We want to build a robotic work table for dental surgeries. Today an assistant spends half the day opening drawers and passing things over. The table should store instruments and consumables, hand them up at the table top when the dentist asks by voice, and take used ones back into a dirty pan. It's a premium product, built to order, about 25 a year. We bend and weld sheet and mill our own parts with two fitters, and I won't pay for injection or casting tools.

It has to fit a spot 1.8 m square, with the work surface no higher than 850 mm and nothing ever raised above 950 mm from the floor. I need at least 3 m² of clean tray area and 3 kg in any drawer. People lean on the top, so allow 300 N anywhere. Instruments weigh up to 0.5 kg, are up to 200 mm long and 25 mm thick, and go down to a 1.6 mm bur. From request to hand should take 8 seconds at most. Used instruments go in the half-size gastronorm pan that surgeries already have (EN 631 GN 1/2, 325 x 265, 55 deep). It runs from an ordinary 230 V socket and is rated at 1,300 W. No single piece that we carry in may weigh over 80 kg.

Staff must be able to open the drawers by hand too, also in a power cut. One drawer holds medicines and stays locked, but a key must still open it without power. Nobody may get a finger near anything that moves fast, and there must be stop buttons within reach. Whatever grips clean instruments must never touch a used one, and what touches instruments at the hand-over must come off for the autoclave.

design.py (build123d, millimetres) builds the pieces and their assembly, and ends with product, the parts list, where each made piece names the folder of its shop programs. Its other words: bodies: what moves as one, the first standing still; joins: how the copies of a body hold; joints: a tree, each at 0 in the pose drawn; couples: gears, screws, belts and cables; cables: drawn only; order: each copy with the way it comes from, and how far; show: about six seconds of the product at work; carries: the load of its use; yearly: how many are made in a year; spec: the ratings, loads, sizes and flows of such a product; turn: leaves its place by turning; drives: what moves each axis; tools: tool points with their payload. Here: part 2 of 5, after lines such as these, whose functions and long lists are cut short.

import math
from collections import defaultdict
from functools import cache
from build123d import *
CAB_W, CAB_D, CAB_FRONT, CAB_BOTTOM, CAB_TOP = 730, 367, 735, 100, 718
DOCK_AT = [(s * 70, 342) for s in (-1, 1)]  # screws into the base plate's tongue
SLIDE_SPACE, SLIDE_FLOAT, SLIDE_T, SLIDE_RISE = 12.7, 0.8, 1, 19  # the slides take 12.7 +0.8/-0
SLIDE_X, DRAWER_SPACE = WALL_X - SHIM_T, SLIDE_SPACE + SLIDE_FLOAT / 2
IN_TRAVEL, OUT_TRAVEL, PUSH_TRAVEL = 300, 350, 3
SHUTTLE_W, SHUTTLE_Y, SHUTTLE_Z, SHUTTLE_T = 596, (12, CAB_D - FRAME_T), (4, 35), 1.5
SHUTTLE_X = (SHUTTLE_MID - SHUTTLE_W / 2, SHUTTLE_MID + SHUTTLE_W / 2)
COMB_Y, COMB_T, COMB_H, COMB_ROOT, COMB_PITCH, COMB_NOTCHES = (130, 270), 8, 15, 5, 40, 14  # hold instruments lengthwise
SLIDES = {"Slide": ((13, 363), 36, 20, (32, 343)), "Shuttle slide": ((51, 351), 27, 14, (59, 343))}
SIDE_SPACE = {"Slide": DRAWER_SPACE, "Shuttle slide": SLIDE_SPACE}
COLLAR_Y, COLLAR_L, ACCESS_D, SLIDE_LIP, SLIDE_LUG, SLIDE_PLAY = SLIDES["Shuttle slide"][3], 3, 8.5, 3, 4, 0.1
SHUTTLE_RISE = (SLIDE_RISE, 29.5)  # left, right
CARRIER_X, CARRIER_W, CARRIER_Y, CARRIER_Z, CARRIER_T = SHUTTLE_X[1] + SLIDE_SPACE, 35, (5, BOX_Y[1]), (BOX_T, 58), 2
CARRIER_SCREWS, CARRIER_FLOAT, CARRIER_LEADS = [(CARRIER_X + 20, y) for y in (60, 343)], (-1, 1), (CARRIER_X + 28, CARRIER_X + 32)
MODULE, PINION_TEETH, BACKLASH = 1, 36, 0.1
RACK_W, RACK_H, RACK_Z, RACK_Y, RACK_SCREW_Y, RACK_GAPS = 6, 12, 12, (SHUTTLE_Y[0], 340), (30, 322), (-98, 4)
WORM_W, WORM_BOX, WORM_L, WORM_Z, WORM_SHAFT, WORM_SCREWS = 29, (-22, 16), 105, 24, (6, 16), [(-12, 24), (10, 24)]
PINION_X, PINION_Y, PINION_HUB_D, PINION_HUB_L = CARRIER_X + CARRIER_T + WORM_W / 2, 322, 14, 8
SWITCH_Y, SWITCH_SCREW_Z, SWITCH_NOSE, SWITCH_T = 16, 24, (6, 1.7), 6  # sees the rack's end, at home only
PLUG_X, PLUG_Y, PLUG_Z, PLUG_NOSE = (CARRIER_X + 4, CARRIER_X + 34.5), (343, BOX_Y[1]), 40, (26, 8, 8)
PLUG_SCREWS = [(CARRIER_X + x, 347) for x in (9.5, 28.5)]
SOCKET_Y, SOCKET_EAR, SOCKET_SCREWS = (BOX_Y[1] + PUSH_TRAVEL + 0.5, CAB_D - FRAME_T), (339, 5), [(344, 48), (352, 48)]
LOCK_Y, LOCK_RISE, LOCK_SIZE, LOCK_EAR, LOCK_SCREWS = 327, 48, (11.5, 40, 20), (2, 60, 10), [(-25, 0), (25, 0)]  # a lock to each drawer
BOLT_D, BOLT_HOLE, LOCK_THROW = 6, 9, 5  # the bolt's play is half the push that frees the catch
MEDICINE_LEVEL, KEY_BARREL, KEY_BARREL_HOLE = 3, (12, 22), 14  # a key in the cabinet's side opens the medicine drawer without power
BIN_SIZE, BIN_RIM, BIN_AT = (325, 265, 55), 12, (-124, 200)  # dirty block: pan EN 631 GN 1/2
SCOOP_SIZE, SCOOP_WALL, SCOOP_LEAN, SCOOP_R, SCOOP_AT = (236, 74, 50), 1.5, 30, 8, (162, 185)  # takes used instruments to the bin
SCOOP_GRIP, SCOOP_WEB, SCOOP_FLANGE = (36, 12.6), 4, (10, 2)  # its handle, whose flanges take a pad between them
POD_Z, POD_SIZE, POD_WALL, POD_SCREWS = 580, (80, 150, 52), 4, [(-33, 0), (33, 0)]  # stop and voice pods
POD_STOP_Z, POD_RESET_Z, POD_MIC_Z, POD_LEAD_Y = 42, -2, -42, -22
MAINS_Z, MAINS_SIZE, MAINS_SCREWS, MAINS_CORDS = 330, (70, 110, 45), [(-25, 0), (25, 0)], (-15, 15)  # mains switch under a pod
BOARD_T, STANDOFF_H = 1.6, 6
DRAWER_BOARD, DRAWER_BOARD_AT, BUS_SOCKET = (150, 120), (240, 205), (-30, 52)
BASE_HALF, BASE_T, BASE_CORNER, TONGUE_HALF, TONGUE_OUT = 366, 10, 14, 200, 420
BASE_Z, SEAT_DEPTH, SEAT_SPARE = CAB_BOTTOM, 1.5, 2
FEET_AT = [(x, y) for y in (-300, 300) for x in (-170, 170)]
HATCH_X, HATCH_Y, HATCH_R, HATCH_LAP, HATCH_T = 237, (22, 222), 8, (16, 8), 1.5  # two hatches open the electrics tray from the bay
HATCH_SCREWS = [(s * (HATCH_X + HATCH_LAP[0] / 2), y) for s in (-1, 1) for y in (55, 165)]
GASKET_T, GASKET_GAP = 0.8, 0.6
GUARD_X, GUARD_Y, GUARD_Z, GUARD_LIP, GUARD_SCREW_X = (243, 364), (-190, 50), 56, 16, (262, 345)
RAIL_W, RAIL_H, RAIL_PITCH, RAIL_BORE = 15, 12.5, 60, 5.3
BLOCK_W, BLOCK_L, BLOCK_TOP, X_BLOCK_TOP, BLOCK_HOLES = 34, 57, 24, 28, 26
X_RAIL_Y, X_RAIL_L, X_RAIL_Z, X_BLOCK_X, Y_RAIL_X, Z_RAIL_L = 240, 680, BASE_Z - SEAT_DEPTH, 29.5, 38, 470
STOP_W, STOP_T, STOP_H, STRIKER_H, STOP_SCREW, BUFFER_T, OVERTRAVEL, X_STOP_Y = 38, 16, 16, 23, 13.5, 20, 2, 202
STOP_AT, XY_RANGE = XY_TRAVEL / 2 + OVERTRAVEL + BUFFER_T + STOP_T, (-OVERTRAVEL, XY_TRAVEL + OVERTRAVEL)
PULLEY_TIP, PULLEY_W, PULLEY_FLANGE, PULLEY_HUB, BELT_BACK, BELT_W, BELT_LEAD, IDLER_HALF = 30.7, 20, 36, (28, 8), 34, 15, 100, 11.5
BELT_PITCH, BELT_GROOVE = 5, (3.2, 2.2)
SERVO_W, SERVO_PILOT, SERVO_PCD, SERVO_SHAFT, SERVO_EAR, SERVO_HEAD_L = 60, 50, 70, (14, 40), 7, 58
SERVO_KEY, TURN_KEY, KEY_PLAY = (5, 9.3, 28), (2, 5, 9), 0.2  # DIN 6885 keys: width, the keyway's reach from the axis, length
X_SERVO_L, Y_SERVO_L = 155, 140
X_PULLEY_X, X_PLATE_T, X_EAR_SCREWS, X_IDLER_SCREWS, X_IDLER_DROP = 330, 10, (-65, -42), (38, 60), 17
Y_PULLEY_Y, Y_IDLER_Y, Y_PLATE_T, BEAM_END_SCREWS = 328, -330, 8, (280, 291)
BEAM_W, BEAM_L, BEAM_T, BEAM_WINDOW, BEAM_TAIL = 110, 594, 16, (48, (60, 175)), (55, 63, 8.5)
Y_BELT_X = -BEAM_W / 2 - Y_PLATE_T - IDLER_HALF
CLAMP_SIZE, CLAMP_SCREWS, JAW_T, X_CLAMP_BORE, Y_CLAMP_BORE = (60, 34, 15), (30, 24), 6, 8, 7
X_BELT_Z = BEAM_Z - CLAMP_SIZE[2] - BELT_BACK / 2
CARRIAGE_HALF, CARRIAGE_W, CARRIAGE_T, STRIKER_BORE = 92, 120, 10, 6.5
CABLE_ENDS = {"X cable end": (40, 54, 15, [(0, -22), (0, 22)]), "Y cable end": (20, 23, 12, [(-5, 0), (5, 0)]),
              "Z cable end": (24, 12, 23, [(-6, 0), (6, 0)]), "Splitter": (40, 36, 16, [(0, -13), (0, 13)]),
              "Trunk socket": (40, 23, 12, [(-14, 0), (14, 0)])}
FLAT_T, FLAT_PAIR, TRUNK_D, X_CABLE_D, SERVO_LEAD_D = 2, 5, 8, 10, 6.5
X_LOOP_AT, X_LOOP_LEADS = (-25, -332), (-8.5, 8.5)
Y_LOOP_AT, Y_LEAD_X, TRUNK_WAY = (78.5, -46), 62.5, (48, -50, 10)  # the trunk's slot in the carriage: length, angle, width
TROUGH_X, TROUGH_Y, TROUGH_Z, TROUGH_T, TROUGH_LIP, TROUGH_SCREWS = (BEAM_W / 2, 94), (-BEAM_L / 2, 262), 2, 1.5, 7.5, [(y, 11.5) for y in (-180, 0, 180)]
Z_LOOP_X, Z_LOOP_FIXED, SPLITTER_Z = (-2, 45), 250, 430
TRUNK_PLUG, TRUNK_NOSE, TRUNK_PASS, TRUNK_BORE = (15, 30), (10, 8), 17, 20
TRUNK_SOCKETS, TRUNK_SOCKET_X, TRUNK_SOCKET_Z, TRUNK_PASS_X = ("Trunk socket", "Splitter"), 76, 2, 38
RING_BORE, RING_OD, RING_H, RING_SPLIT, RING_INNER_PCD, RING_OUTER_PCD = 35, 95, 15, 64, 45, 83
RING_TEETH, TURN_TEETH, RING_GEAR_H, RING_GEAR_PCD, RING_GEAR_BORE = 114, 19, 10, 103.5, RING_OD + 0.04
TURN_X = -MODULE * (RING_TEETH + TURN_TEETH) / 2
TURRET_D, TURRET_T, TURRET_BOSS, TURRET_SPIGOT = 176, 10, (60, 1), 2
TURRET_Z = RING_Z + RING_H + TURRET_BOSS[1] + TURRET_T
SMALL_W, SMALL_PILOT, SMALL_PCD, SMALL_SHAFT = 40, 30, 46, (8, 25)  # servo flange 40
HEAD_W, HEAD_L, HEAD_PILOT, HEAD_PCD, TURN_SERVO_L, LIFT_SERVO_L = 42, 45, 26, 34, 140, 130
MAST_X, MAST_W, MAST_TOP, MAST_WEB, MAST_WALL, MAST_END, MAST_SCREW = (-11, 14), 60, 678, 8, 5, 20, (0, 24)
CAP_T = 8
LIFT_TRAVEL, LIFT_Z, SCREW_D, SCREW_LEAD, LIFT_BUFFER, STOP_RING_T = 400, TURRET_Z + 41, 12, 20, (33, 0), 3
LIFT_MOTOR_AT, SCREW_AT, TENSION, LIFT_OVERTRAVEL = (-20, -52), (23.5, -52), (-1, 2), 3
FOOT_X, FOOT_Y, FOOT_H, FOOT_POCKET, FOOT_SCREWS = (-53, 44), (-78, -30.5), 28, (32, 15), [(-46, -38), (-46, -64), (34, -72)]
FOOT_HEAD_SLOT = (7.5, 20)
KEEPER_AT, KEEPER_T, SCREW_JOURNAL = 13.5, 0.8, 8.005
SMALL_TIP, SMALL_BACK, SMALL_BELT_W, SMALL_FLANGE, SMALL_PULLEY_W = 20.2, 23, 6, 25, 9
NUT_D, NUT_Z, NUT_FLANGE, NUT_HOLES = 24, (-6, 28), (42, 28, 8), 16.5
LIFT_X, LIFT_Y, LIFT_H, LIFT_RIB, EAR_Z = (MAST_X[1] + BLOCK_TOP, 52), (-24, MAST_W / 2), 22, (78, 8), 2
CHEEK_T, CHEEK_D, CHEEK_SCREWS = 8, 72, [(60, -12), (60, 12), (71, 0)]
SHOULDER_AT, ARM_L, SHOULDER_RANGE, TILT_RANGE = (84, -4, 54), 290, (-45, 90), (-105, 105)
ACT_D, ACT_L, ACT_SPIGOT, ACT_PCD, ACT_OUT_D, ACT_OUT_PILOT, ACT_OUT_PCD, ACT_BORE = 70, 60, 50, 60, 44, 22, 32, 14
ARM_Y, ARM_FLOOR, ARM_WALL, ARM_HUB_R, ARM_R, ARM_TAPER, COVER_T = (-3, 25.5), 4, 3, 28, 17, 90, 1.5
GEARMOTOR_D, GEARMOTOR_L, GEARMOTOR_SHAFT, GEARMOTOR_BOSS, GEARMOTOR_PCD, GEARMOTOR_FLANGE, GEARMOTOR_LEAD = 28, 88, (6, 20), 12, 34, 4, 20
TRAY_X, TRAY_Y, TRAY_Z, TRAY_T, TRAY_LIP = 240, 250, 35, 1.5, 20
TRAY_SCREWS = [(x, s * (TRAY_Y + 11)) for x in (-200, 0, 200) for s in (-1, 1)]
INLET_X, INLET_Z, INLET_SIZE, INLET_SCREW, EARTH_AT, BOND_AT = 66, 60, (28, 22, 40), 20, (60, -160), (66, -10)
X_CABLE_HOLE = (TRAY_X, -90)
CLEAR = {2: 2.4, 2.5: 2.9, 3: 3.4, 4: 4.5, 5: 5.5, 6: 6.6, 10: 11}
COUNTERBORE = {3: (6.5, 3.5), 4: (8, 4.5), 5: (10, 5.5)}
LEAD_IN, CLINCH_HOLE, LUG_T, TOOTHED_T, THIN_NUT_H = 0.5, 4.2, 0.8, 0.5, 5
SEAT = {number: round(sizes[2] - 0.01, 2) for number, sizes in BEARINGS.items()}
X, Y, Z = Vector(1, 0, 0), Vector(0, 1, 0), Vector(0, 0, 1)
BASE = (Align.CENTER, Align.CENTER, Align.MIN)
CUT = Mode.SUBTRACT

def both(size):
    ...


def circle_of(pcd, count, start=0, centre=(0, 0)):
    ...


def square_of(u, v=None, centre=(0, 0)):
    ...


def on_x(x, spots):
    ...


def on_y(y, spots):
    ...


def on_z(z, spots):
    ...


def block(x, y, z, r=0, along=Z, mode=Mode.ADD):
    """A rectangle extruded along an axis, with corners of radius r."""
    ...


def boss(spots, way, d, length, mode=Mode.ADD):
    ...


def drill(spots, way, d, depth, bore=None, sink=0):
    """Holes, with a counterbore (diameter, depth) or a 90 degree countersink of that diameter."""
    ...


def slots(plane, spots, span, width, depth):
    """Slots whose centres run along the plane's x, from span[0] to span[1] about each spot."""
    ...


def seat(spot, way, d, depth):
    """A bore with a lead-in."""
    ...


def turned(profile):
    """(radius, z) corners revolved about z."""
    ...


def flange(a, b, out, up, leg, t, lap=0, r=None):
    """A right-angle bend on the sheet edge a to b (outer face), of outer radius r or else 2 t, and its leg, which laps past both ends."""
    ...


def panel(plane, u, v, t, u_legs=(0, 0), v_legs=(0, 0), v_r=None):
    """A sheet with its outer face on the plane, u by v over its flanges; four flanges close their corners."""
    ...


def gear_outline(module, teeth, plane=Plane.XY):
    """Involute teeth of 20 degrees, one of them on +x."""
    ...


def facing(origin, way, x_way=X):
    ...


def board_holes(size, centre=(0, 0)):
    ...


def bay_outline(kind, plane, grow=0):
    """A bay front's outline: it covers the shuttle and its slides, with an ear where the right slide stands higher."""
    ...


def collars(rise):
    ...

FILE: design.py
def make_comb():
    """Right-angled notches keep each instrument in its lane, high enough for the fingertips."""
    half, depth = COMB_NOTCHES * COMB_PITCH / 2, COMB_H - COMB_ROOT
    with BuildPart() as p:
        block(both(half), both(COMB_T / 2), (0, COMB_H))
        with BuildSketch(Plane.XZ):
            with GridLocations(COMB_PITCH, 1, COMB_NOTCHES, 1):
                Polygon((0, COMB_ROOT), (depth, COMB_H), (-depth, COMB_H), align=None)
        extrude(amount=COMB_T / 2, both=True, mode=CUT)
    return p.part


def make_dirty_bin():
    """Deep-drawn, with no seam."""
    (w, d, h), t, lean = BIN_SIZE, 0.8, 5
    shrink = BIN_RIM + h * math.tan(math.radians(lean))
    with BuildPart() as p:
        block(both(w / 2), both(d / 2), (h - t, h), r=20)
        for inset, mode in ((0, Mode.ADD), (t, CUT)):
            with BuildPart(mode=mode) as tub:
                with BuildSketch(Plane.XY.offset(inset)):
                    RectangleRounded(w - 2 * (shrink + inset), d - 2 * (shrink + inset), 25 - inset)
                extrude(amount=h - inset, taper=-lean)
                fillet(tub.faces().sort_by(Axis.Z)[0].edges(), 12 - inset)
    return p.part


def make_scoop():
    """The picker holds it under the slot by its handle, and tips it into the dirty bin over its leaning side. Its back is y = 0."""
    (length, w, h), (grip_l, grip_h), (flange_w, flange_t) = SCOOP_SIZE, SCOOP_GRIP, SCOOP_FLANGE
    lean = math.radians(SCOOP_LEAN)
    with BuildPart() as p:
        for inset, mode in ((0, Mode.ADD), (SCOOP_WALL, CUT)):
            lip = inset / math.cos(lean) - w
            with BuildSketch(Plane.YZ) as section:
                Polygon((-inset, inset), (-inset, h), (lip, h), (lip + (h - inset) * math.tan(lean), inset), align=None)
                fillet(section.vertices().group_by(Axis.Y)[0], SCOOP_R - inset)
            extrude(amount=length / 2 - inset, both=True, mode=mode)
            if mode == Mode.ADD:
                block(both(flange_w / 2), (-SCOOP_R, grip_l), (0, grip_h + 2 * flange_t))
        for s in both(1):
            block((s * SCOOP_WEB / 2, s * flange_w), (SCOOP_R / 2, grip_l), (flange_t, flange_t + grip_h), mode=CUT)
    return p.part


RACK_SCREWS = [(y, RACK_Z) for y in RACK_SCREW_Y]


def make_shuttle():
    (z0, z1), t = SHUTTLE_Z, SHUTTLE_T
    with BuildPart() as p:
        panel(Plane.XY.offset(z0), SHUTTLE_X, SHUTTLE_Y, t, (z1 - z0,) * 2, (z1 - z0,) * 2)
        for x, rise, inward in zip(SHUTTLE_X, SHUTTLE_RISE, (X, -X)):
            drill(on_x(x, collars(rise)), inward, CLEAR[4], t)
        drill(on_x(SHUTTLE_X[1], RACK_SCREWS), -X, CLEAR[3], t)
    return p.part


def make_bay_front(kind):
    with BuildPart() as p:
        extrude(bay_outline(kind, facing((0, CAB_D, 0), -Y)), SHUTTLE_T)
    return p.part


# A slide's own x runs from the side that moves to the side that stands; y is the drawer's, z = 0 its centre line
def make_slide_inner(name):
    """With M4 collars; the drawer's has a window and a rivet hole in front, and at the back the stop that its release lever frees."""
    (y0, y1), _, h, _ = SLIDES[name]
    ends = (y0, y1 - PUSH_TRAVEL)
    with BuildPart() as p:
        block((0, 6), ends, both(h / 2))
        block((SLIDE_T, 6), ends, both(h / 2 - SLIDE_T), mode=CUT)
        boss(on_x(0, collars(0)), X, 8, COLLAR_L)
        drill(on_x(0, collars(0)), X, 4, COLLAR_L)
        if name == "Slide":
            block((0, SLIDE_T), (y0 + 6, y0 + 22), both(5), r=2, along=X, mode=CUT)
            drill([(0, y0 + 32, 0)], X, 6, SLIDE_T)
            block((0, 7), (ends[1] - SLIDE_LUG, ends[1]), both(5))
    return p.part


def make_slide_middle(name):
    """Its holes let a driver through to the outer member's screws; the drawer's has the lug that the inner member stops on."""
    ends, outer, inner, screws = SLIDES[name]
    web, edge, lip = (7.5, 7.5 + SLIDE_T), outer / 2 - SLIDE_T - SLIDE_PLAY, inner / 2 + SLIDE_PLAY
    with BuildPart() as p:
        block(web, ends, both(edge))
        for s in both(1):
            block((web[0], SIDE_SPACE[name] - SLIDE_T - SLIDE_PLAY), ends, (s * (edge - SLIDE_T), s * edge))
            block((SLIDE_LIP + SLIDE_T + SLIDE_PLAY, web[1]), ends, (s * lip, s * (lip + SLIDE_T)))
        drill([(web[0], y, 0) for y in screws], X, ACCESS_D, SLIDE_T)
        if name == "Slide":
            stop = ends[1] - PUSH_TRAVEL - SLIDE_LUG - OUT_TRAVEL / 2
            block((4.5, web[0]), (stop - SLIDE_LUG, stop), both(5))
    return p.part


def make_slide_outer(name):
    """A C-rail, whose lips close on the inner member."""
    (ends, outer, inner, screws), back = SLIDES[name], SIDE_SPACE[name]
    with BuildPart() as p:
        block((SLIDE_LIP, back), ends, both(outer / 2))
        block((SLIDE_LIP + SLIDE_T, back - SLIDE_T), ends, both(outer / 2 - SLIDE_T), mode=CUT)
        block((SLIDE_LIP, SLIDE_LIP + SLIDE_T), ends, both(inner / 2 + SLIDE_PLAY), mode=CUT)
        drill([(back, y, 0) for y in screws], -X, CLEAR[4], SLIDE_T)
    return p.part


RACK_PITCH = math.pi * MODULE
RACK_GAP_Y = [PINION_Y + k * RACK_PITCH for k in range(RACK_GAPS[0], RACK_GAPS[1] + 1)]


def make_rack():
    """Its back is z = 0, its teeth point down."""
    lean, line, (y0, y1) = math.tan(math.radians(20)), MODULE - RACK_H, RACK_Y
    gap = lambda rise: (RACK_PITCH / 2 + BACKLASH) / 2 - rise * lean
    teeth = [(y + s * gap(rise * MODULE), line + rise * MODULE) for y in RACK_GAP_Y for s, rise in ((-1, -1), (-1, 1.25), (1, 1.25), (1, -1))]
    with BuildPart() as p:
        with BuildSketch(Plane.YZ):
            Polygon((y0, 0), (y0, -RACK_H), *teeth, (y1, -RACK_H), (y1, 0), align=None)
        extrude(amount=RACK_W / 2, both=True)
        drill([(0, y, 0) for y in RACK_SCREW_Y], -Z, 3, 7)
    return p.part


def make_drawer_pinion():
    length = RACK_W + PINION_HUB_L
    with BuildPart() as p:
        extrude(gear_outline(MODULE, PINION_TEETH), RACK_W, dir=Z)
        boss([(0, 0, RACK_W)], Z, PINION_HUB_D, PINION_HUB_L)
        seat((0, 0, length), -Z, WORM_SHAFT[0], length)
        drill([(0, 0, RACK_W + PINION_HUB_L / 2)], X, 3, PINION_HUB_D / 2)
    return p.part


WORM_SPOTS = [(PINION_Y + y, WORM_Z + z) for y, z in WORM_SCREWS]


def make_motor_bracket():
    """A channel the length of the box. The shuttle's slide bears on one face of its web and the motor on the other, which sets the mesh."""
    (z0, z1), t = CARRIER_Z, CARRIER_T
    with BuildPart() as p:
        panel(Plane.YZ.offset(CARRIER_X), CARRIER_Y, CARRIER_Z, t, v_legs=(CARRIER_W, CARRIER_W))
        block((CARRIER_X, CARRIER_X + t), (PINION_Y - 14, PINION_Y + 14), (RACK_Z - RACK_W / 2 - 1, RACK_Z + RACK_W / 2 + 1), r=1, along=X, mode=CUT)
        drill(on_x(CARRIER_X, collars(SHUTTLE_RISE[1])), X, 4, t)
        drill(on_x(CARRIER_X, WORM_SPOTS), X, CLEAR[4], t)
        drill([(CARRIER_X, SWITCH_Y, RACK_Z)], X, SWITCH_NOSE[0] + 0.3, t)
        drill([(CARRIER_X, SWITCH_Y, SWITCH_SCREW_Z)], X, CLEAR[3], t)
        drill(on_z(z0, CARRIER_SCREWS), Z, 3, t)
        drill(on_z(z1, PLUG_SCREWS), -Z, CLEAR[3], t)
    return p.part


WORM_HOLES = on_x(-WORM_W / 2, WORM_SCREWS)


def make_drawer_motor():
    """Worm gearbox, motor and encoder; the shaft leaves the face z = 0 downward."""
    with BuildPart() as p:
        block(both(WORM_W / 2), WORM_BOX, (0, WORM_W), r=2)
        boss([(0, WORM_BOX[0], WORM_W / 2)], -Y, WORM_W - 1, WORM_L + WORM_BOX[0])
        drill([(0, 0, 0)], Z, WORM_SHAFT[0] + 0.1, 10)
        drill(WORM_HOLES, X, 4, 7)
    return p.part


GEARMOTOR_HOLES = on_z(0, [(x, 0) for x in both(GEARMOTOR_PCD / 2)])
GEARMOTOR_PLUG = (GEARMOTOR_LEAD, 0, 14 - GEARMOTOR_L)


def make_gear_motor():
    """Flange, planetary head, motor, brake and encoder, with a keyed plug on its side; the face is z = 0."""
    r = GEARMOTOR_D / 2
    with BuildPart() as p:
        turned([(0, -GEARMOTOR_L), (r, -GEARMOTOR_L), (r, -58), (r - 0.5, -58), (r - 0.5, -26), (r, -26), (r, 0), (GEARMOTOR_BOSS / 2, 0), (GEARMOTOR_BOSS / 2, 2), (0, 2)])
        block(both(GEARMOTOR_PCD / 2 + 4), both(5), (-GEARMOTOR_FLANGE, 0), r=4)
        block((r - 2, GEARMOTOR_LEAD + 4), both(8), (2 - GEARMOTOR_L, GEARMOTOR_PLUG[2]))
        drill([(0, 0, 2)], -Z, GEARMOTOR_SHAFT[0] + 0.1, 12)
        drill(GEARMOTOR_HOLES, -Z, 3, GEARMOTOR_FLANGE)
    return p.part


@cache
def make_shaft(d, length, inside, flat=0.5):
    """A motor's output shaft from its face z = 0, with a flat on +x."""
    with BuildPart() as p:
        turned([(0, -inside), (d / 2, -inside), (d / 2, length - 0.4), (d / 2 - 0.4, length), (0, length)])
        if flat:
            block((d / 2 - flat, d), both(d), (3.5, length), mode=CUT)
    return p.part


def make_drawer_switch():
    """Its face x = 0 lies on the channel's web, and its nose looks through it."""
    d, length = SWITCH_NOSE
    with BuildPart() as p:
        block((0, SWITCH_T), both(5), (RACK_Z - 5, SWITCH_SCREW_Z + 5), r=1, along=X)
        boss([(0, 0, RACK_Z)], -X, d, length)
        drill([(0, 0, SWITCH_SCREW_Z)], X, 3, SWITCH_T)
    return p.part


PLUG_TOP = CARRIER_Z[1] - CARRIER_T


def plug_nose(y, play, mode):
    (w, _, h), x, z = PLUG_NOSE, sum(PLUG_X) / 2, (PLUG_Z + PLUG_TOP) / 2
    block((x - w / 2 - play, x + w / 2 + play), y, (z - h / 2 - play, z + h / 2 + play), r=2 + play, along=Y, mode=mode)


def make_drawer_plug():
    """Mates as the drawer is shut, and closes its link in each of the two guard loops."""
    with BuildPart() as p:
        block(PLUG_X, PLUG_Y, (PLUG_Z, PLUG_TOP))
        plug_nose((PLUG_Y[1], PLUG_Y[1] + PLUG_NOSE[1]), 0, Mode.ADD)
        chamfer(p.faces().sort_by(Axis.Y)[-1].edges(), 1)
        drill(on_z(PLUG_TOP, PLUG_SCREWS), -Z, 3, 6)
    return p.part


def make_drawer_socket():
    """Reaches from the slide wall over the slide; it is deep enough for the push that frees the catch."""
    (y0, y1), (ear_y, ear_t), z = SOCKET_Y, SOCKET_EAR, (PLUG_Z, PLUG_TOP)
    with BuildPart() as p:
        block((PLUG_X[0], SLIDE_X), SOCKET_Y, z)
        block((SLIDE_X - ear_t, SLIDE_X), (ear_y, y1), z)
        plug_nose((y0, y1 - 1), 0.5, CUT)
        drill(on_x(SLIDE_X, SOCKET_SCREWS), -X, CLEAR[3], ear_t)
    return p.part


def make_lock_case(keyed=False):
    """Flat solenoid lock: its back is x = 0, the bolt comes out along +x. The keyed one has a barrel on its back, whose key draws the bolt."""
    with BuildPart() as p:
        for depth, length, h in (LOCK_SIZE, LOCK_EAR):
            block((0, depth), both(length / 2), both(h / 2), r=2, along=X)
        drill([(LOCK_SIZE[0], 0, 0)], -X, BOLT_D + 0.1, LOCK_SIZE[0] - 0.5)
        drill(on_x(0, LOCK_SCREWS), X, CLEAR[3], LOCK_EAR[0])
        if keyed:
            d, length = KEY_BARREL
            boss([(0, 0, 0)], -X, d, length)
            block((-length, -length / 4), both(1), both(d / 4), mode=CUT)
    return p.part


def make_lock_bolt():
    with BuildPart() as p:
        boss([(1, 0, 0)], X, BOLT_D, LOCK_SIZE[0] - 1)
        chamfer(p.faces().sort_by(Axis.X)[-1].edges(), LEAD_IN)
    return p.part


def make_pod():
    """Open at its back, x = 0: stop button above and reset button (22.3 holes), microphones below."""
    w, h, d = POD_SIZE
    inner = d - POD_WALL
    with BuildPart() as p:
        block((0, d), both(w / 2), both(h / 2), r=12, along=X)
        fillet(p.faces().sort_by(Axis.X)[-1].edges(), 4)
        block((0, inner), both(w / 2 - POD_WALL), both(h / 2 - POD_WALL), r=12 - POD_WALL, along=X, mode=CUT)
        boss(on_x(0, POD_SCREWS), X, 9, inner)
        drill(on_x(0, POD_SCREWS), X, 4, 9)
        drill([(d, 0, POD_STOP_Z), (d, 0, POD_RESET_Z)], -X, 22.3, POD_WALL)
        drill(on_x(d, circle_of(24, 4, 45, (0, POD_MIC_Z))), -X, 3, POD_WALL)
    return p.part


def make_stop_button():
    """The panel's face is z = 0."""
    with BuildPart() as p:
        turned([(0, -42), (11, -42), (11, 0), (15, 0), (15, 8), (10, 8), (10, 16), (20, 18), (20, 25), (12, 29), (0, 30)])
    return p.part


def make_reset_button():
    with BuildPart() as p:
        turned([(0, -30), (11, -30), (11, 0), (14.5, 0), (14.5, 8), (11.5, 8), (11.5, 7), (0, 7)])
    return p.part


def make_mains_switch():
    """An insulated box with its back on x = 0: rocker and two fuse holders in front, two cord glands below."""
    w, h, d = MAINS_SIZE
    with BuildPart() as p:
        block((0, d), both(w / 2), both(h / 2), r=8, along=X)
        block((d, d + 5), both(11), (5, 35), r=2, along=X)
        boss([(d, y, -25) for y in MAINS_CORDS], X, 15, 5)
        boss([(d / 2, y, -h / 2) for y in MAINS_CORDS], -Z, 16, 15)
        drill(on_x(0, MAINS_SCREWS), X, 3, 6)
    return p.part


def make_stop_nut():
    with BuildPart() as p:
        turned([(11, 0), (15, 0), (15, 6), (11, 6)])
    return p.part


def make_microphones():
    with BuildPart() as p:
        Cylinder(17, 5, align=BASE)
    return p.part


def make_panel_socket():
    """Round socket with an M16 thread, which points to +z through the plinth's floor."""
    with BuildPart() as p:
        turned([(0, -16), (7, -16), (7, -4), (10, -4), (10, 0), (8, 0), (8, 9), (0, 9)])
    return p.part


def make_socket_nut():
    with BuildPart() as p:
        with BuildSketch():
            RegularPolygon(9.5, 6, major_radius=False)
            Circle(8, mode=CUT)
        extrude(amount=4)
    return p.part


def board_blank(size, holes, d):
    block(both(size[0] / 2), both(size[1] / 2), (0, BOARD_T))
    drill(on_z(0, holes), Z, d, BOARD_T)


def make_drawer_board():
    with BuildPart() as p:
        board_blank(DRAWER_BOARD, board_holes(DRAWER_BOARD), 3.2)
    return p.part


# ================================================================ base and gantry
def rail_spots(length):
    count = int((length - 20) // RAIL_PITCH) + 1
    return [(k - (count - 1) / 2) * RAIL_PITCH for k in range(count)]


def turned_by(spots, quarters):
    return [tuple(Vector(spot).rotate(Axis.Z, 90 * quarters))[:2] for spot in spots]


X_RAIL_SCREWS = [(x, y) for y in both(X_RAIL_Y) for x in rail_spots(X_RAIL_L)]
Y_RAIL_SCREWS = [(x, y) for x in both(Y_RAIL_X) for y in rail_spots(BEAM_L)]
X_BLOCKS = square_of(2 * X_BLOCK_X, 2 * X_RAIL_Y)
Y_BLOCKS = [(x, 0) for x in both(Y_RAIL_X)]
X_PLATE_Y = -IDLER_HALF - X_PLATE_T / 2
X_MOTOR_SCREWS = [(X_PULLEY_X + x, X_PLATE_Y) for x in X_EAR_SCREWS]
X_IDLER_SPOTS = [(x - X_PULLEY_X, X_PLATE_Y) for x in X_IDLER_SCREWS]
X_CLAMP_SCREWS = square_of(*CLAMP_SCREWS)
Y_CLAMP_SCREWS = square_of(*CLAMP_SCREWS[::-1], (Y_BELT_X, 0))
STOP_SCREWS = [(0, y) for y in both(STOP_SCREW)]
X_STOP_SCREWS = [(x, y + dy) for x in both(STOP_AT) for y in both(X_STOP_Y) for _, dy in STOP_SCREWS]
X_STRIKER_SCREWS = [(0, y + dy) for y in both(X_STOP_Y) for _, dy in STOP_SCREWS]
Y_STOP_SCREWS, Y_STRIKER_SCREWS = square_of(2 * STOP_SCREW, 2 * STOP_AT), [(x, 0) for x in both(STOP_SCREW)]
X_LOOP_SCREWS = [(X_LOOP_AT[0] + u, X_LOOP_AT[1] + v) for u, v in CABLE_ENDS["X cable end"][3]]
Y_LOOP_SCREWS = [(Y_LOOP_AT[0] + v, Y_LOOP_AT[1] + u) for u, v in CABLE_ENDS["Y cable end"][3]]
DOCKS = [spot for k in range(4) for spot in turned_by([(x, y - CAB_FRONT) for x, y in DOCK_AT], k)]
GUARD_SCREWS = [(x, y + s * (GUARD_LIP / 2 + 1)) for x in GUARD_SCREW_X for y, s in zip(GUARD_Y, both(1))]

def make_base_plate(seats=True):
    """Its top is z = 0. Each rail bears on the front shoulder of a milled seat; a tongue reaches under each cabinet, milled down for shims."""
    side = [(-BASE_HALF + BASE_CORNER, -BASE_HALF), (-TONGUE_HALF, -BASE_HALF), (-TONGUE_HALF + 10, -TONGUE_OUT),
            (TONGUE_HALF - 10, -TONGUE_OUT), (TONGUE_HALF, -BASE_HALF), (BASE_HALF - BASE_CORNER, -BASE_HALF)]
    through, skim = (-BASE_T, 0), (-SEAT_DEPTH, 0)
    with BuildPart() as p:
        with BuildSketch() as outline:
            Polygon(*[spot for k in range(4) for spot in turned_by(side, k)], align=None)
            fillet(outline.vertices(), 6)
        extrude(amount=-BASE_T)
        block((X_PULLEY_X - 33, X_PULLEY_X + 33), (-X_SERVO_L - 25, 24), through, r=5, mode=CUT)
        block((-X_PULLEY_X - 26, -X_PULLEY_X + 25), both(45), through, r=5, mode=CUT)
        for s in both(1):
            block(both(HATCH_X), [s * y for y in HATCH_Y], through, r=HATCH_R, mode=CUT)
        slots(facing((0, 0, -BASE_T), Z), [X_LOOP_AT], X_LOOP_LEADS, 2 * TRUNK_D, BASE_T)
        if seats:
            for s in both(1):
                block(both(X_RAIL_L / 2 + 8), (s * X_RAIL_Y - RAIL_W / 2, s * X_RAIL_Y + RAIL_W / 2 + SEAT_SPARE), skim, r=7, mode=CUT)
                block(both(BASE_HALF), (s * BASE_HALF, s * TONGUE_OUT), skim, mode=CUT)
                block((s * BASE_HALF, s * TONGUE_OUT), both(BASE_HALF), skim, mode=CUT)
        paired = GUARD_SCREWS + HATCH_SCREWS
        drill(on_z(0, X_RAIL_SCREWS + TRAY_SCREWS + paired + turned_by(paired, 2) + [BOND_AT]), -Z, 4, BASE_T)
        drill(on_z(0, X_MOTOR_SCREWS + X_IDLER_SPOTS), -Z, CLEAR[5], BASE_T)
        for d, spots in ((3, X_LOOP_SCREWS), (5, X_STOP_SCREWS), (6, DOCKS), (10, FEET_AT)):
            drill(on_z(0, spots), -Z, d, BASE_T)
    return p.part


def hatch_blank(t):
    (y0, y1), (lap_x, lap_y) = HATCH_Y, HATCH_LAP
    block(both(HATCH_X + lap_x), (y0 - lap_y, y1 + lap_y), (0, t), r=HATCH_R)
    drill(on_z(0, HATCH_SCREWS), Z, CLEAR[4], t)


def make_hatch():
    """Lies lower than all that the beam carries; fuses, plugs and every unit's screws are reached under it."""
    with BuildPart() as p:
        hatch_blank(HATCH_T)
    return p.part


def make_hatch_gasket():
    with BuildPart() as p:
        hatch_blank(GASKET_T)
        block(both(HATCH_X), HATCH_Y, (0, GASKET_T), r=HATCH_R, mode=CUT)
    return p.part


def lipped_pan(x, y, z, ends, lip):
    """A pan that hangs under the base plate by a lip on each y side; ends says which x sides have a wall."""
    top, t = BASE_Z - BASE_T, TRAY_T
    panel(Plane.XY.offset(z), x, y, t, tuple((top - z - 2) * end for end in ends), (top - z - 2 * t,) * 2)
    x0, x1 = x if all(ends) else (x[0], x[1] - 2 * t)
    for edge, s in zip(y, both(1)):
        flange((x0, edge - s * t, top - 2 * t), (x1, edge - s * t, top - 2 * t), Z, Y * s, lip + t, t)


def make_belt_guard():
    """Closes the X belt's end from below; it is open toward the tray."""
    with BuildPart() as p:
        lipped_pan(GUARD_X, GUARD_Y, GUARD_Z, (False, True), GUARD_LIP)
        drill(on_z(BASE_Z - BASE_T, GUARD_SCREWS), -Z, CLEAR[4], TRAY_T)
        with BuildSketch(Plane.XY.offset(GUARD_Z)):
            with Locations((X_PULLEY_X - 5, -85)):
                with GridLocations(12, 1, 5, 1):
                    SlotOverall(70, 4, rotation=90)  # vents under the servo
        extrude(amount=TRAY_T, mode=CUT)
    return p.part


def make_rail(length):
    with BuildPart() as p:
        block(both(length / 2), both(RAIL_W / 2), (0, RAIL_H))
        for s in both(1):
            block(both(length / 2), (s * (RAIL_W / 2 - 1.5), s * RAIL_W), (5, 8.5), mode=CUT)
        drill([(x, 0, RAIL_H) for x in rail_spots(length)], -Z, CLEAR[4], RAIL_H, bore=(7.5, RAIL_BORE))
    return p.part


def block_spots(top):
    return on_z(top, square_of(BLOCK_HOLES))


def make_rail_block(top):
    with BuildPart() as p:
        block(both(BLOCK_L / 2), both(BLOCK_W / 2 - 0.5), (4.5, top - 1))
        block(both(20), both(BLOCK_W / 2), (4.5, top))
        block(both(BLOCK_L / 2), both(RAIL_W / 2 + 0.05), (0, RAIL_H + 0.05), mode=CUT)
        for s in both(1):
            block(both(BLOCK_L / 2), (s * (RAIL_W / 2 - 1.45), s * (RAIL_W / 2 + 1)), (5.05, 8.45))
        drill(block_spots(top), -Z, 4, 8)
    return p.part


def make_buffer():
    with BuildPart() as p:
        turned([(0, -8), (2, -8), (2, 0), (5, 0), (5, 11), (4, 12), (0, 12)])
    return p.part


def make_end_stop():
    with BuildPart() as p:
        block(both(STOP_T / 2), both(STOP_W / 2), (0, STOP_H), r=1)
        drill(on_z(STOP_H, STOP_SCREWS), -Z, CLEAR[5], STOP_H, bore=(9.5, COUNTERBORE[5][1]))
    return p.part


def make_stop_buffer():
    """Bonded to the end stop's face."""
    with BuildPart() as p:
        block((STOP_T / 2, STOP_T / 2 + BUFFER_T), both(STOP_W / 2 - 1), (1, STOP_H), r=2, along=X)
    return p.part


def make_striker():
    with BuildPart() as p:
        block(both(STOP_T / 2), both(STOP_W / 2), (-STRIKER_H, 0), r=1)
        drill(on_z(0, STOP_SCREWS), -Z, 5, 13)
    return p.part


def servo_body(w, length, pilot, pcd, screw, hole, shaft):
    """A square servo with its flange on z = 0 and its corners relieved for the screws."""
    corners = circle_of(pcd, 4, 45)
    block(both(w / 2), both(w / 2), (-length, 0), r=3)
    for x, y in corners:
        reach = screw + 0.5
        block((x - math.copysign(reach, x), math.copysign(w, x)), (y - math.copysign(reach, y), math.copysign(w, y)), (-length, -SERVO_EAR), r=screw, mode=CUT)
    boss([(0, 0, 0)], Z, pilot - 0.04, 2.5)
    drill(on_z(0, corners), -Z, hole, SERVO_EAR)
    drill([(0, 0, 2.5)], -Z, shaft + 0.1, 22.5)


X_SERVO_PLUG = (-SERVO_W / 2 - 8, 12, X_CABLE_HOLE[1] + IDLER_HALF + X_PLATE_T)
Y_SERVO_PLUG = (SERVO_W / 2 + 8, 0, -BEAM_W / 2 - Y_LEAD_X)


def make_servo(length, plug, plug_d):
    """Planetary head in front, motor and encoder behind the groove; one plug takes phases and encoder."""
    x, y, z = plug
    with BuildPart() as p:
        servo_body(SERVO_W, length, SERVO_PILOT, SERVO_PCD, 5, CLEAR[5], SERVO_SHAFT[0])
        with BuildSketch(Plane.XY.offset(-SERVO_HEAD_L)):
            Rectangle(SERVO_W, SERVO_W)
            Circle(SERVO_W / 2 - 2, mode=CUT)
        extrude(amount=3, mode=CUT)
        boss([plug], X * -math.copysign(1, x), plug_d, 10)
    return p.part


def pulley_rim(tip, flange_d, width, belt_w):
    """A timing pulley about z = 0, drawn to its tooth tips."""
    a, b = belt_w / 2 + 0.5, width / 2
    if not flange_d:
        return Cylinder(tip / 2, width)
    turned([(0, -b), (flange_d / 2, -b), (flange_d / 2, -a), (tip / 2, -a), (tip / 2, a), (flange_d / 2, a), (flange_d / 2, b), (0, b)])


PULLEY_SET_Z = (PULLEY_W + PULLEY_HUB[1]) / 2


def make_drive_pulley():
    """Its set screw stands in the hub, beside the teeth."""
    hub_d, hub_l = PULLEY_HUB
    with BuildPart() as p:
        pulley_rim(PULLEY_TIP, PULLEY_FLANGE, PULLEY_W, BELT_W)
        boss([(0, 0, PULLEY_W / 2)], Z, hub_d, hub_l)
        drill([(0, 0, -PULLEY_W / 2)], Z, SERVO_SHAFT[0], PULLEY_W + hub_l)
        block((0, SERVO_KEY[1]), both(SERVO_KEY[0] / 2), (-PULLEY_W / 2, PULLEY_W / 2 + hub_l), mode=CUT)
        drill([(0, 0, PULLEY_SET_Z)], X, 4, hub_d / 2)
    return p.part


def make_idler_wheel():
    with BuildPart() as p:
        pulley_rim(PULLEY_TIP, PULLEY_FLANGE, PULLEY_W, BELT_W)
        drill([(0, 0, PULLEY_W / 2)], -Z, 11.1, PULLEY_W)
    return p.part


def make_idler_sleeve():
    with BuildPart() as p:
        Cylinder(5.5, 2 * IDLER_HALF)
        Cylinder(3.05, 2 * IDLER_HALF, mode=CUT)
    return p.part


def make_belt(centres, tip, back, width):
    """From a wheel on the origin to one along +x."""
    with BuildPart() as p:
        with BuildSketch():
            with Locations((centres / 2, 0)):
                SlotCenterToCenter(centres, back)
                SlotCenterToCenter(centres, tip, mode=CUT)
        extrude(amount=width / 2, both=True)
    return p.part


def motor_plate(t, ear_u, ear_v):
    """A servo's plate about its axis, with an ear."""
    with BuildSketch() as outline:
        Rectangle(SERVO_W, SERVO_W)
        with Locations((ear_u[0], ear_v[0])):
            Rectangle(ear_u[1] - ear_u[0], ear_v[1] - ear_v[0], align=Align.MIN)
        fillet(outline.vertices(), 3.5)
    extrude(outline.sketch, t)
    seat((0, 0, t), -Z, SERVO_PILOT, t)
    drill(on_z(0, circle_of(SERVO_PCD, 4, 45)), Z, 5, t)


X_EAR_TOP = BASE_Z - BASE_T - X_BELT_Z


def make_x_motor_plate():
    with BuildPart() as p:
        motor_plate(X_PLATE_T, (X_EAR_SCREWS[0] - 10, 0), (-SERVO_W / 2, X_EAR_TOP))
        drill([(x, X_EAR_TOP, X_PLATE_T / 2) for x in X_EAR_SCREWS], -Y, 5, 15)
    return p.part


def make_x_idler_plate():
    """The idler's axle slides in its slot to tension the belt."""
    with BuildPart() as p:
        with BuildSketch() as outline:
            with Locations((-15, -X_IDLER_DROP)):
                Rectangle(30, X_IDLER_DROP + 14, align=Align.MIN)
                Rectangle(X_IDLER_SCREWS[1] + 25, X_IDLER_DROP + X_EAR_TOP, align=Align.MIN)
            fillet(outline.vertices(), 3.5)
            SlotOverall(12, CLEAR[6], mode=CUT)
        extrude(amount=X_PLATE_T)
        drill([(x, X_EAR_TOP, X_PLATE_T / 2) for x in X_IDLER_SCREWS], -Y, 5, X_IDLER_DROP + X_EAR_TOP)
    return p.part


def make_y_motor_plate():
    spots = [(Y_PULLEY_Y - y, 0) for y in BEAM_END_SCREWS]
    with BuildPart() as p:
        motor_plate(Y_PLATE_T, (0, spots[0][0] + 9), both(BEAM_T / 2))
        drill(on_z(0, spots), Z, CLEAR[5], Y_PLATE_T)
    return p.part


def make_y_idler_plate():
    """Slides under its two screws to tension the belt."""
    far, near = (-y - Y_IDLER_Y for y in BEAM_END_SCREWS)
    with BuildPart() as p:
        block((-10, far + 10), both(BEAM_T / 2), (0, Y_PLATE_T), r=3)
        slots(Plane.XY, [(0, 0)], (near - 3, far + 3), CLEAR[5], Y_PLATE_T)
        drill([(0, 0, 0)], Z, 6, Y_PLATE_T)
    return p.part


def make_clamp_block():
    length, w, h = CLAMP_SIZE
    with BuildPart() as p:
        block(both(length / 2), both(w / 2), (-h, 0), r=3)
        drill(on_z(0, X_CLAMP_SCREWS), -Z, CLEAR[4], h)
    return p.part


def make_clamp_jaw():
    """Its grooves take six teeth of each end of an HTD 5M belt, and its lands bear on the belt between them."""
    (length, w, _), (groove_w, depth) = CLAMP_SIZE, BELT_GROOVE
    with BuildPart() as p:
        block(both(length / 2 + 1), both(w / 2), (-JAW_T, 0), r=3)
        with BuildSketch():
            with GridLocations(BELT_PITCH, 1, length // BELT_PITCH, 1):
                SlotCenterToCenter(BELT_W + 1, groove_w, rotation=90)
        extrude(amount=-depth, mode=CUT)
        drill(on_z(0, X_CLAMP_SCREWS), -Z, 4, JAW_T)
    return p.part


def block_screws(blocks):
    return [spot for centre in blocks for spot in square_of(BLOCK_HOLES, centre=centre)]


BEAM_SIDE_HOLES = on_x(-BEAM_W / 2, [(s * y, BEAM_T / 2) for s in both(1) for y in BEAM_END_SCREWS])


def make_beam():
    """Its tail carries the X cable's moving end."""
    (w, (y0, y1)), (tail_w, tail_l, tail_t), half, end = BEAM_WINDOW, BEAM_TAIL, BEAM_W / 2, BEAM_L / 2
    with BuildPart() as p:
        with BuildSketch() as outline:
            Polygon((-half, -end - tail_l), (tail_w - half, -end - tail_l), (tail_w - half, -end), (half, -end), (half, end), (-half, end), align=None)
            corners = outline.vertices()
            inside = corners.sort_by_distance((tail_w - half, -end))[0]
            fillet(corners - [inside], 2)
            fillet(outline.vertices().sort_by_distance((tail_w - half, -end))[0], 6.5)
        extrude(amount=BEAM_T)
        block(both(half), (-end - tail_l, -end), (tail_t, BEAM_T), mode=CUT)
        for s in both(1):
            block(both(w / 2), (s * y0, s * y1), (0, BEAM_T), r=10, mode=CUT)
        drill(on_z(BEAM_T, block_screws(X_BLOCKS)), -Z, CLEAR[4], BEAM_T, bore=(8, 6))
        drill(on_z(BEAM_T, X_CLAMP_SCREWS), -Z, CLEAR[4], BEAM_T, bore=(8, X_CLAMP_BORE))
        drill(on_z(BEAM_T, X_STRIKER_SCREWS), -Z, CLEAR[5], BEAM_T, bore=COUNTERBORE[5])
        for d, spots in ((3, X_LOOP_SCREWS), (4, Y_RAIL_SCREWS), (5, Y_STOP_SCREWS)):
            drill(on_z(BEAM_T, spots), -Z, d, BEAM_T)
        drill(BEAM_SIDE_HOLES, X, 5, 15)
        drill(on_x(half, TROUGH_SCREWS), -X, 3, 10)
    return p.part


def make_cable_trough():
    """Beside the beam: the Y cable rolls in it, and the Y servo's lead lies next to it."""
    with BuildPart() as p:
        panel(Plane.XY.offset(TROUGH_Z), TROUGH_X, TROUGH_Y, TROUGH_T, (BEAM_T - TROUGH_Z, TROUGH_LIP))
        drill(on_x(TROUGH_X[0], TROUGH_SCREWS), X, CLEAR[3], TROUGH_T)
        drill(on_z(TROUGH_Z, Y_LOOP_SCREWS), Z, CLINCH_HOLE, TROUGH_T)
    return p.part


RING_GEAR_SCREWS = circle_of(RING_GEAR_PCD, 6)
RING_OUTER_SCREWS, RING_INNER_SCREWS = circle_of(RING_OUTER_PCD, 8, 22.5), circle_of(RING_INNER_PCD, 8, 22.5)


TRUNK_KNEE = circle_of(2 * TRUNK_WAY[0], 1, TRUNK_WAY[1])[0]
TRUNK_SOCKET_AT = (Y_LOOP_AT[0], TRUNK_KNEE[1])
TRUNK_SOCKET_SCREWS = [(TRUNK_SOCKET_AT[0] + v, TRUNK_SOCKET_AT[1] + u) for u, v in CABLE_ENDS["Trunk socket"][3]]


def make_carriage():
    """The trunk and its plug are laid into a slot, which is open at the edge; the trunk turns up the turret's axis."""
    t, (length, angle, width) = CARRIAGE_T, TRUNK_WAY
    with BuildPart() as p:
        block(both(CARRIAGE_HALF), both(CARRIAGE_W / 2), (0, t), r=10)
        drill([(0, 0, t)], -Z, RING_SPLIT + 4, 1)
        slots(Plane.XY.rotated((0, 0, angle)), [(0, 0)], (0, length), width, t)
        slots(Plane.XY, [(0, TRUNK_KNEE[1])], (TRUNK_PASS_X, CARRIAGE_HALF), TRUNK_PASS, t)
        drill(on_z(t, block_screws(Y_BLOCKS)), -Z, CLEAR[4], t, bore=(8, 5.5))
        drill(on_z(t, Y_CLAMP_SCREWS), -Z, CLEAR[4], t, bore=(8, Y_CLAMP_BORE))
        drill(on_z(t, Y_STRIKER_SCREWS), -Z, CLEAR[5], t, bore=(9.5, STRIKER_BORE))
        drill(on_z(t, RING_OUTER_SCREWS), -Z, 4, t)
        drill(on_z(t, RING_GEAR_SCREWS + TRUNK_SOCKET_SCREWS), -Z, 3, t)
    return p.part


def make_cable_end(name):
    """A moulded block in which flat and round cable meet; it stands on z = 0."""
    length, w, h, screws = CABLE_ENDS[name]
    with BuildPart() as p:
        block(both(length / 2), both(w / 2), (0, h), r=2)
        drill(on_z(h, screws), -Z, CLEAR[3], h, bore=COUNTERBORE[3])
    return p.part


def make_splitter():
    """The trunk plugs into its end."""
    length, _, h, _ = CABLE_ENDS["Splitter"]
    with BuildPart() as p:
        add(make_cable_end("Splitter"))
        seat((-length / 2, 0, h / 2), X, *TRUNK_NOSE)
    return p.part


def make_trunk_socket():
    """The Y cable's moving end. It hangs under the carriage, and its socket stands in the carriage's slot."""
    face, half = TRUNK_SOCKET_X - Y_LOOP_AT[0], TRUNK_PASS / 2 - 0.5
    with BuildPart() as p:
        add(make_cable_end("Trunk socket"))
        block(both(half), (face, CABLE_ENDS["Trunk socket"][1] / 2), (-TRUNK_SOCKET_Z - half, 0))
        block(both(half), (-CABLE_ENDS["Trunk socket"][1], face), (0, half - TRUNK_SOCKET_Z), mode=CUT)
        seat((0, face, -TRUNK_SOCKET_Z), Y, *TRUNK_NOSE)
    return p.part


def make_trunk_plug():
    """Push-pull plug: its shoulder is z = 0, the cable leaves along -z. Its key and latch are inside."""
    (d, length), (nose_d, nose_l) = TRUNK_PLUG, TRUNK_NOSE
    with BuildPart() as p:
        turned([(0, -length), (TRUNK_D / 2 + 1, -length), (d / 2, 8 - length), (d / 2, 0), (nose_d / 2, 0), (nose_d / 2, nose_l - 1), (nose_d / 2 - LEAD_IN, nose_l - LEAD_IN),
                (0, nose_l - LEAD_IN)])
    return p.part


# ================================================================ turret and lift
def make_roller_ring_outer():
    with BuildPart() as p:
        turned([(RING_SPLIT / 2 + 0.2, 0), (RING_OD / 2, 0), (RING_OD / 2, RING_H), (RING_SPLIT / 2 + 0.2, RING_H)])
        drill(on_z(RING_H, RING_OUTER_SCREWS), -Z, CLEAR[4], RING_H, bore=COUNTERBORE[4])
    return p.part


def make_roller_ring_inner():
    with BuildPart() as p:
        turned([(RING_BORE / 2, 0), (RING_SPLIT / 2, 0), (RING_SPLIT / 2, RING_H), (RING_BORE / 2, RING_H)])
        drill(on_z(0, RING_INNER_SCREWS), Z, CLEAR[4], RING_H, bore=COUNTERBORE[4])
    return p.part


def make_ring_gear():
    with BuildPart() as p:
        extrude(gear_outline(MODULE, RING_TEETH), RING_GEAR_H, dir=Z)
        seat((0, 0, RING_GEAR_H), -Z, RING_GEAR_BORE, RING_GEAR_H)
        drill(on_z(0, RING_GEAR_SCREWS), Z, CLEAR[3], RING_GEAR_H)
    return p.part


def make_turn_pinion():
    """A tooth lies on +x, the keyway with it."""
    with BuildPart() as p:
        extrude(gear_outline(MODULE, TURN_TEETH), RING_GEAR_H - 1, dir=Z)
        seat((0, 0, RING_GEAR_H - 1), -Z, SMALL_SHAFT[0], RING_GEAR_H)
        block((0, TURN_KEY[1]), both(TURN_KEY[0] / 2), (0, RING_GEAR_H), mode=CUT)
    return p.part


def make_keyed_shaft(shaft, key, inside):
    (d, length), (w, reach, key_l) = shaft, key
    with BuildPart() as p:
        add(make_shaft(d - 0.03, length, inside, 0))
        block((0, reach - KEY_PLAY), both(w / 2 - 0.02), (length - 1 - key_l, length - 1))
    return p.part


HEAD_HOLES = circle_of(HEAD_PCD, 4, 45)


def make_turn_servo():
    with BuildPart() as p:
        block(both(HEAD_W / 2), both(HEAD_W / 2), (-HEAD_L, 0), r=5)
        block(both(SMALL_W / 2), both(SMALL_W / 2), (-TURN_SERVO_L, -HEAD_L), r=5)
        boss([(0, 0, 0)], Z, HEAD_PILOT - 0.04, 2)
        boss([(0, 0, -TURN_SERVO_L)], -Z, 14, 8)
        drill([(0, 0, 2)], -Z, SMALL_SHAFT[0] + 0.1, 18)
        drill(on_z(0, HEAD_HOLES), -Z, 3, 9)
    return p.part


def make_lift_servo():
    with BuildPart() as p:
        servo_body(SMALL_W, LIFT_SERVO_L, SMALL_PILOT, SMALL_PCD, 4, 4, SMALL_SHAFT[0])
        boss([(0, 0, -LIFT_SERVO_L)], -Z, 14, 8)
    return p.part


MAST_SCREWS = [(MAST_SCREW[0], y) for y in both(MAST_SCREW[1])]
TURN_SCREWS = circle_of(HEAD_PCD, 4, 45, (TURN_X, 0))
TURRET_UNDER = -TURRET_T - TURRET_BOSS[1]


def make_turret_plate():
    """Its top is z = 0; a boss bears on the roller ring's inner ring, and a spigot centres it."""
    with BuildPart() as p:
        boss([(0, 0, 0)], -Z, TURRET_D, TURRET_T)
        boss([(0, 0, -TURRET_T)], -Z, *TURRET_BOSS)
        boss([(0, 0, TURRET_UNDER)], -Z, RING_BORE - 0.04, TURRET_SPIGOT)
        drill([(0, 0, 0)], -Z, TRUNK_BORE, 15)
        seat((TURN_X, 0, 0), -Z, HEAD_PILOT, TURRET_T)
        drill(on_z(0, RING_OUTER_SCREWS), -Z, 9, TURRET_T)  # a driver reaches the outer ring's screws
        drill(on_z(0, RING_INNER_SCREWS + FOOT_SCREWS + [LIFT_BUFFER]), -Z, 4, -TURRET_UNDER)
        drill(on_z(-TURRET_T, TURN_SCREWS), Z, CLEAR[3], TURRET_T, bore=(6, 3.5))
        drill(on_z(TURRET_UNDER, MAST_SCREWS), Z, CLEAR[5], -TURRET_UNDER, bore=COUNTERBORE[5])
    return p.part


MAST_H = MAST_TOP - TURRET_Z
Z_RAIL_MID = MAST_H - Z_RAIL_L / 2
MAST_WEB_X = MAST_X[1] - MAST_WEB
Z_LOOP_SCREWS = [u for u, _ in CABLE_ENDS["Z cable end"][3]]


def make_mast():
    """A channel, open to the back and through its foot; the trunk is laid into it, and twists in it up to its splitter."""
    with BuildPart() as p:
        block(MAST_X, both(MAST_W / 2), (0, MAST_H))
        block((MAST_X[0], MAST_WEB_X), both(MAST_W / 2 - MAST_WALL), (MAST_END, MAST_H - MAST_END), r=7, along=X, mode=CUT)
        drill([(MAST_X[1], 0, Z_RAIL_MID + z) for z in rail_spots(Z_RAIL_L)], -X, 4, MAST_WEB)
        block((MAST_X[0], MAST_WEB_X), both(TRUNK_PASS / 2), (0, MAST_END), mode=CUT)
        drill(on_z(0, MAST_SCREWS), Z, 5, 16)
        drill(on_z(MAST_H, MAST_SCREWS), -Z, 5, 16)
        drill([(Z_LOOP_X[0], MAST_W / 2, Z_LOOP_FIXED + z) for z in Z_LOOP_SCREWS], -Y, 3, MAST_WALL)
        drill([(MAST_WEB_X, y, SPLITTER_Z) for _, y in CABLE_ENDS["Splitter"][3]], X, 3, MAST_WEB)
    return p.part


def make_mast_cap():
    x, y = SCREW_AT
    with BuildPart() as p:
        with BuildSketch() as outline:
            Polygon((MAST_X[0], MAST_W / 2), (MAST_X[0], -MAST_W / 2 - 6), (x - 8, y - 13), (x + 13, y - 13), (x + 13, y + 8), (MAST_X[1], -MAST_W / 2 + 8), (MAST_X[1], MAST_W / 2), align=None)
            fillet(outline.vertices(), 5)
        extrude(amount=CAP_T)
        drill([(x, y, CAP_T)], -Z, 14, CAP_T)
        seat((x, y, CAP_T), -Z, SEAT["688"], 6)
        drill(on_z(CAP_T, MAST_SCREWS), -Z, CLEAR[5], CAP_T, bore=(9.5, 5))
    return p.part


LIFT_MOTOR_SCREWS = circle_of(SMALL_PCD, 2, 135, LIFT_MOTOR_AT)
KEEPERS = [(SCREW_AT[0], SCREW_AT[1] + y) for y in both(KEEPER_AT)]
LIFT_CENTRES = SCREW_AT[0] - LIFT_MOTOR_AT[0]


def make_lift_foot():
    """Carries the lift servo and the screw's bearing, and covers their belt."""
    with BuildPart() as p:
        block(FOOT_X, FOOT_Y, (0, FOOT_H), r=12)
        slots(Plane.XY, [LIFT_MOTOR_AT], (TENSION[0], LIFT_CENTRES), *FOOT_POCKET)
        slots(Plane.XY, [LIFT_MOTOR_AT], TENSION, SMALL_PILOT + 0.1, FOOT_H)
        slots(Plane.XY, LIFT_MOTOR_SCREWS, TENSION, CLEAR[4], FOOT_H)
        slots(Plane.XY, LIFT_MOTOR_SCREWS, TENSION, *FOOT_HEAD_SLOT)
        drill([(*SCREW_AT, FOOT_H)], -Z, 19, FOOT_H)
        seat((*SCREW_AT, FOOT_H), -Z, SEAT["608"], 7)
        drill(on_z(FOOT_H, FOOT_SCREWS), -Z, CLEAR[4], FOOT_H, bore=(7.5, 5))
        drill(on_z(FOOT_H, KEEPERS), -Z, 2.5, 9)
    return p.part


SCREW_Z0 = TURRET_Z + FOOT_H
SCREW_L = MAST_TOP - 2 - SCREW_Z0


def make_ball_screw():
    """From its shoulder z = 0, with k5 journals at both ends."""
    (d, length), r = SMALL_SHAFT, SCREW_JOURNAL / 2
    with BuildPart() as p:
        turned([(0, -length), (d / 2 - 0.01, -length), (d / 2 - 0.01, -7), (r, -7), (r, 0), (SCREW_D / 2, 0), (SCREW_D / 2, SCREW_L), (r, SCREW_L),
                (r, SCREW_L + 9.5), (0, SCREW_L + 9.5)])
        block((d / 2 - 0.5, d), both(d), (-length, -7), mode=CUT)
    return p.part


def make_ball_nut():
    length, w, t = NUT_FLANGE
    with BuildPart() as p:
        boss([(0, 0, NUT_Z[0])], Z, length, t)
        block(both(length), both(w / 2), NUT_Z, mode=Mode.INTERSECT)
        boss([(0, 0, NUT_Z[0])], Z, NUT_D - 0.04, NUT_Z[1] - NUT_Z[0])
        drill([(0, 0, NUT_Z[0])], Z, SCREW_D + 0.1, NUT_Z[1] - NUT_Z[0])
        drill([(x, 0, NUT_Z[0]) for x in both(NUT_HOLES)], Z, CLEAR[4], t)
    return p.part


def make_small_pulley(bore, hub, flanged):
    """Its D-shaped bore has the flat on +x, its hub points to +z. Driven pulleys have no flanges, so that the belt slips on."""
    with BuildPart() as p:
        pulley_rim(SMALL_TIP, SMALL_FLANGE * flanged, SMALL_PULLEY_W, SMALL_BELT_W)
        boss([(0, 0, SMALL_PULLEY_W / 2)], Z, 12, hub)
        with BuildSketch(Plane.XY.offset(-SMALL_PULLEY_W / 2)):
            Circle(bore / 2 + 0.015)
            with Locations((bore - 0.48, 0)):
                Rectangle(bore, bore, mode=CUT)
        extrude(amount=SMALL_PULLEY_W + hub, mode=CUT)
    return p.part


NUT_SCREWS = [(SCREW_AT[0] + x, SCREW_AT[1]) for x in both(NUT_HOLES)]


def make_lift_carriage():
    """z = 0 is the rail block's middle. An ear takes the ball nut, a rib the shoulder's cheek."""
    (x0, x1), (y0, y1), (rib_x, rib_y), (sx, sy) = LIFT_X, LIFT_Y, LIFT_RIB, SCREW_AT
    with BuildPart() as p:
        with BuildSketch(Plane.XY.offset(-LIFT_H)) as outline:
            Polygon((x0, y1), (x0, sy + 16), (sx - 22, sy + 16), (sx - 22, sy - 15), (x1, sy - 15), (x1, -rib_y), (rib_x, -rib_y), (rib_x, rib_y), (x1, rib_y), (x1, y1), align=None)
            fillet(outline.vertices().filter_by(lambda v: v.Y < y0), 6.5)
        extrude(amount=2 * LIFT_H)
        block((sx - 30, x1), (sy - 20, y0), (-LIFT_H, EAR_Z), mode=CUT)
        seat((sx, sy, EAR_Z), Z, NUT_D, LIFT_H)
        drill(on_z(EAR_Z, NUT_SCREWS), Z, 4, LIFT_H - EAR_Z)
        drill(on_x(x1, square_of(BLOCK_HOLES)), -X, CLEAR[4], x1 - x0, bore=COUNTERBORE[4])
        drill(on_y(-rib_y, CHEEK_SCREWS), Y, 4, 2 * rib_y)
        drill([(Z_LOOP_X[1], y1, z) for z in Z_LOOP_SCREWS], -Y, 3, 9)
    return p.part


CHEEK_Y = -LIFT_RIB[1] - CHEEK_T
ACT_SCREWS = circle_of(ACT_PCD, 6)


def make_shoulder_cheek():
    """About the shoulder's axis, drawn flat; the actuator bears on z = 0."""
    sx, _, sz = SHOULDER_AT
    x0, x1 = LIFT_X[1] + 1 - sx, LIFT_RIB[0] - sx
    with BuildPart() as p:
        with BuildSketch() as outline:
            Polygon((x0, 0), (x1 + 24, 0), (x1 + 24, 28), (x1, sz - 10), (x1, sz + LIFT_H), (x0, sz + LIFT_H), align=None)
            Circle(CHEEK_D / 2)
            fillet(outline.vertices().filter_by(lambda v: v.Y > 5), 5)
        extrude(amount=CHEEK_T)
        seat((0, 0, 0), Z, ACT_SPIGOT, CHEEK_T)
        drill(on_z(CHEEK_T, ACT_SCREWS), -Z, CLEAR[3], CHEEK_T, bore=COUNTERBORE[3])
        drill(on_z(0, [(x - sx, sz - z) for x, z in CHEEK_SCREWS]), Z, CLEAR[4], CHEEK_T)
    return p.part


ACT_OUT_L = SHOULDER_AT[1] + ARM_Y[0] - CHEEK_Y
ACT_PLUG = (0, ACT_D / 2 + 8, -44)
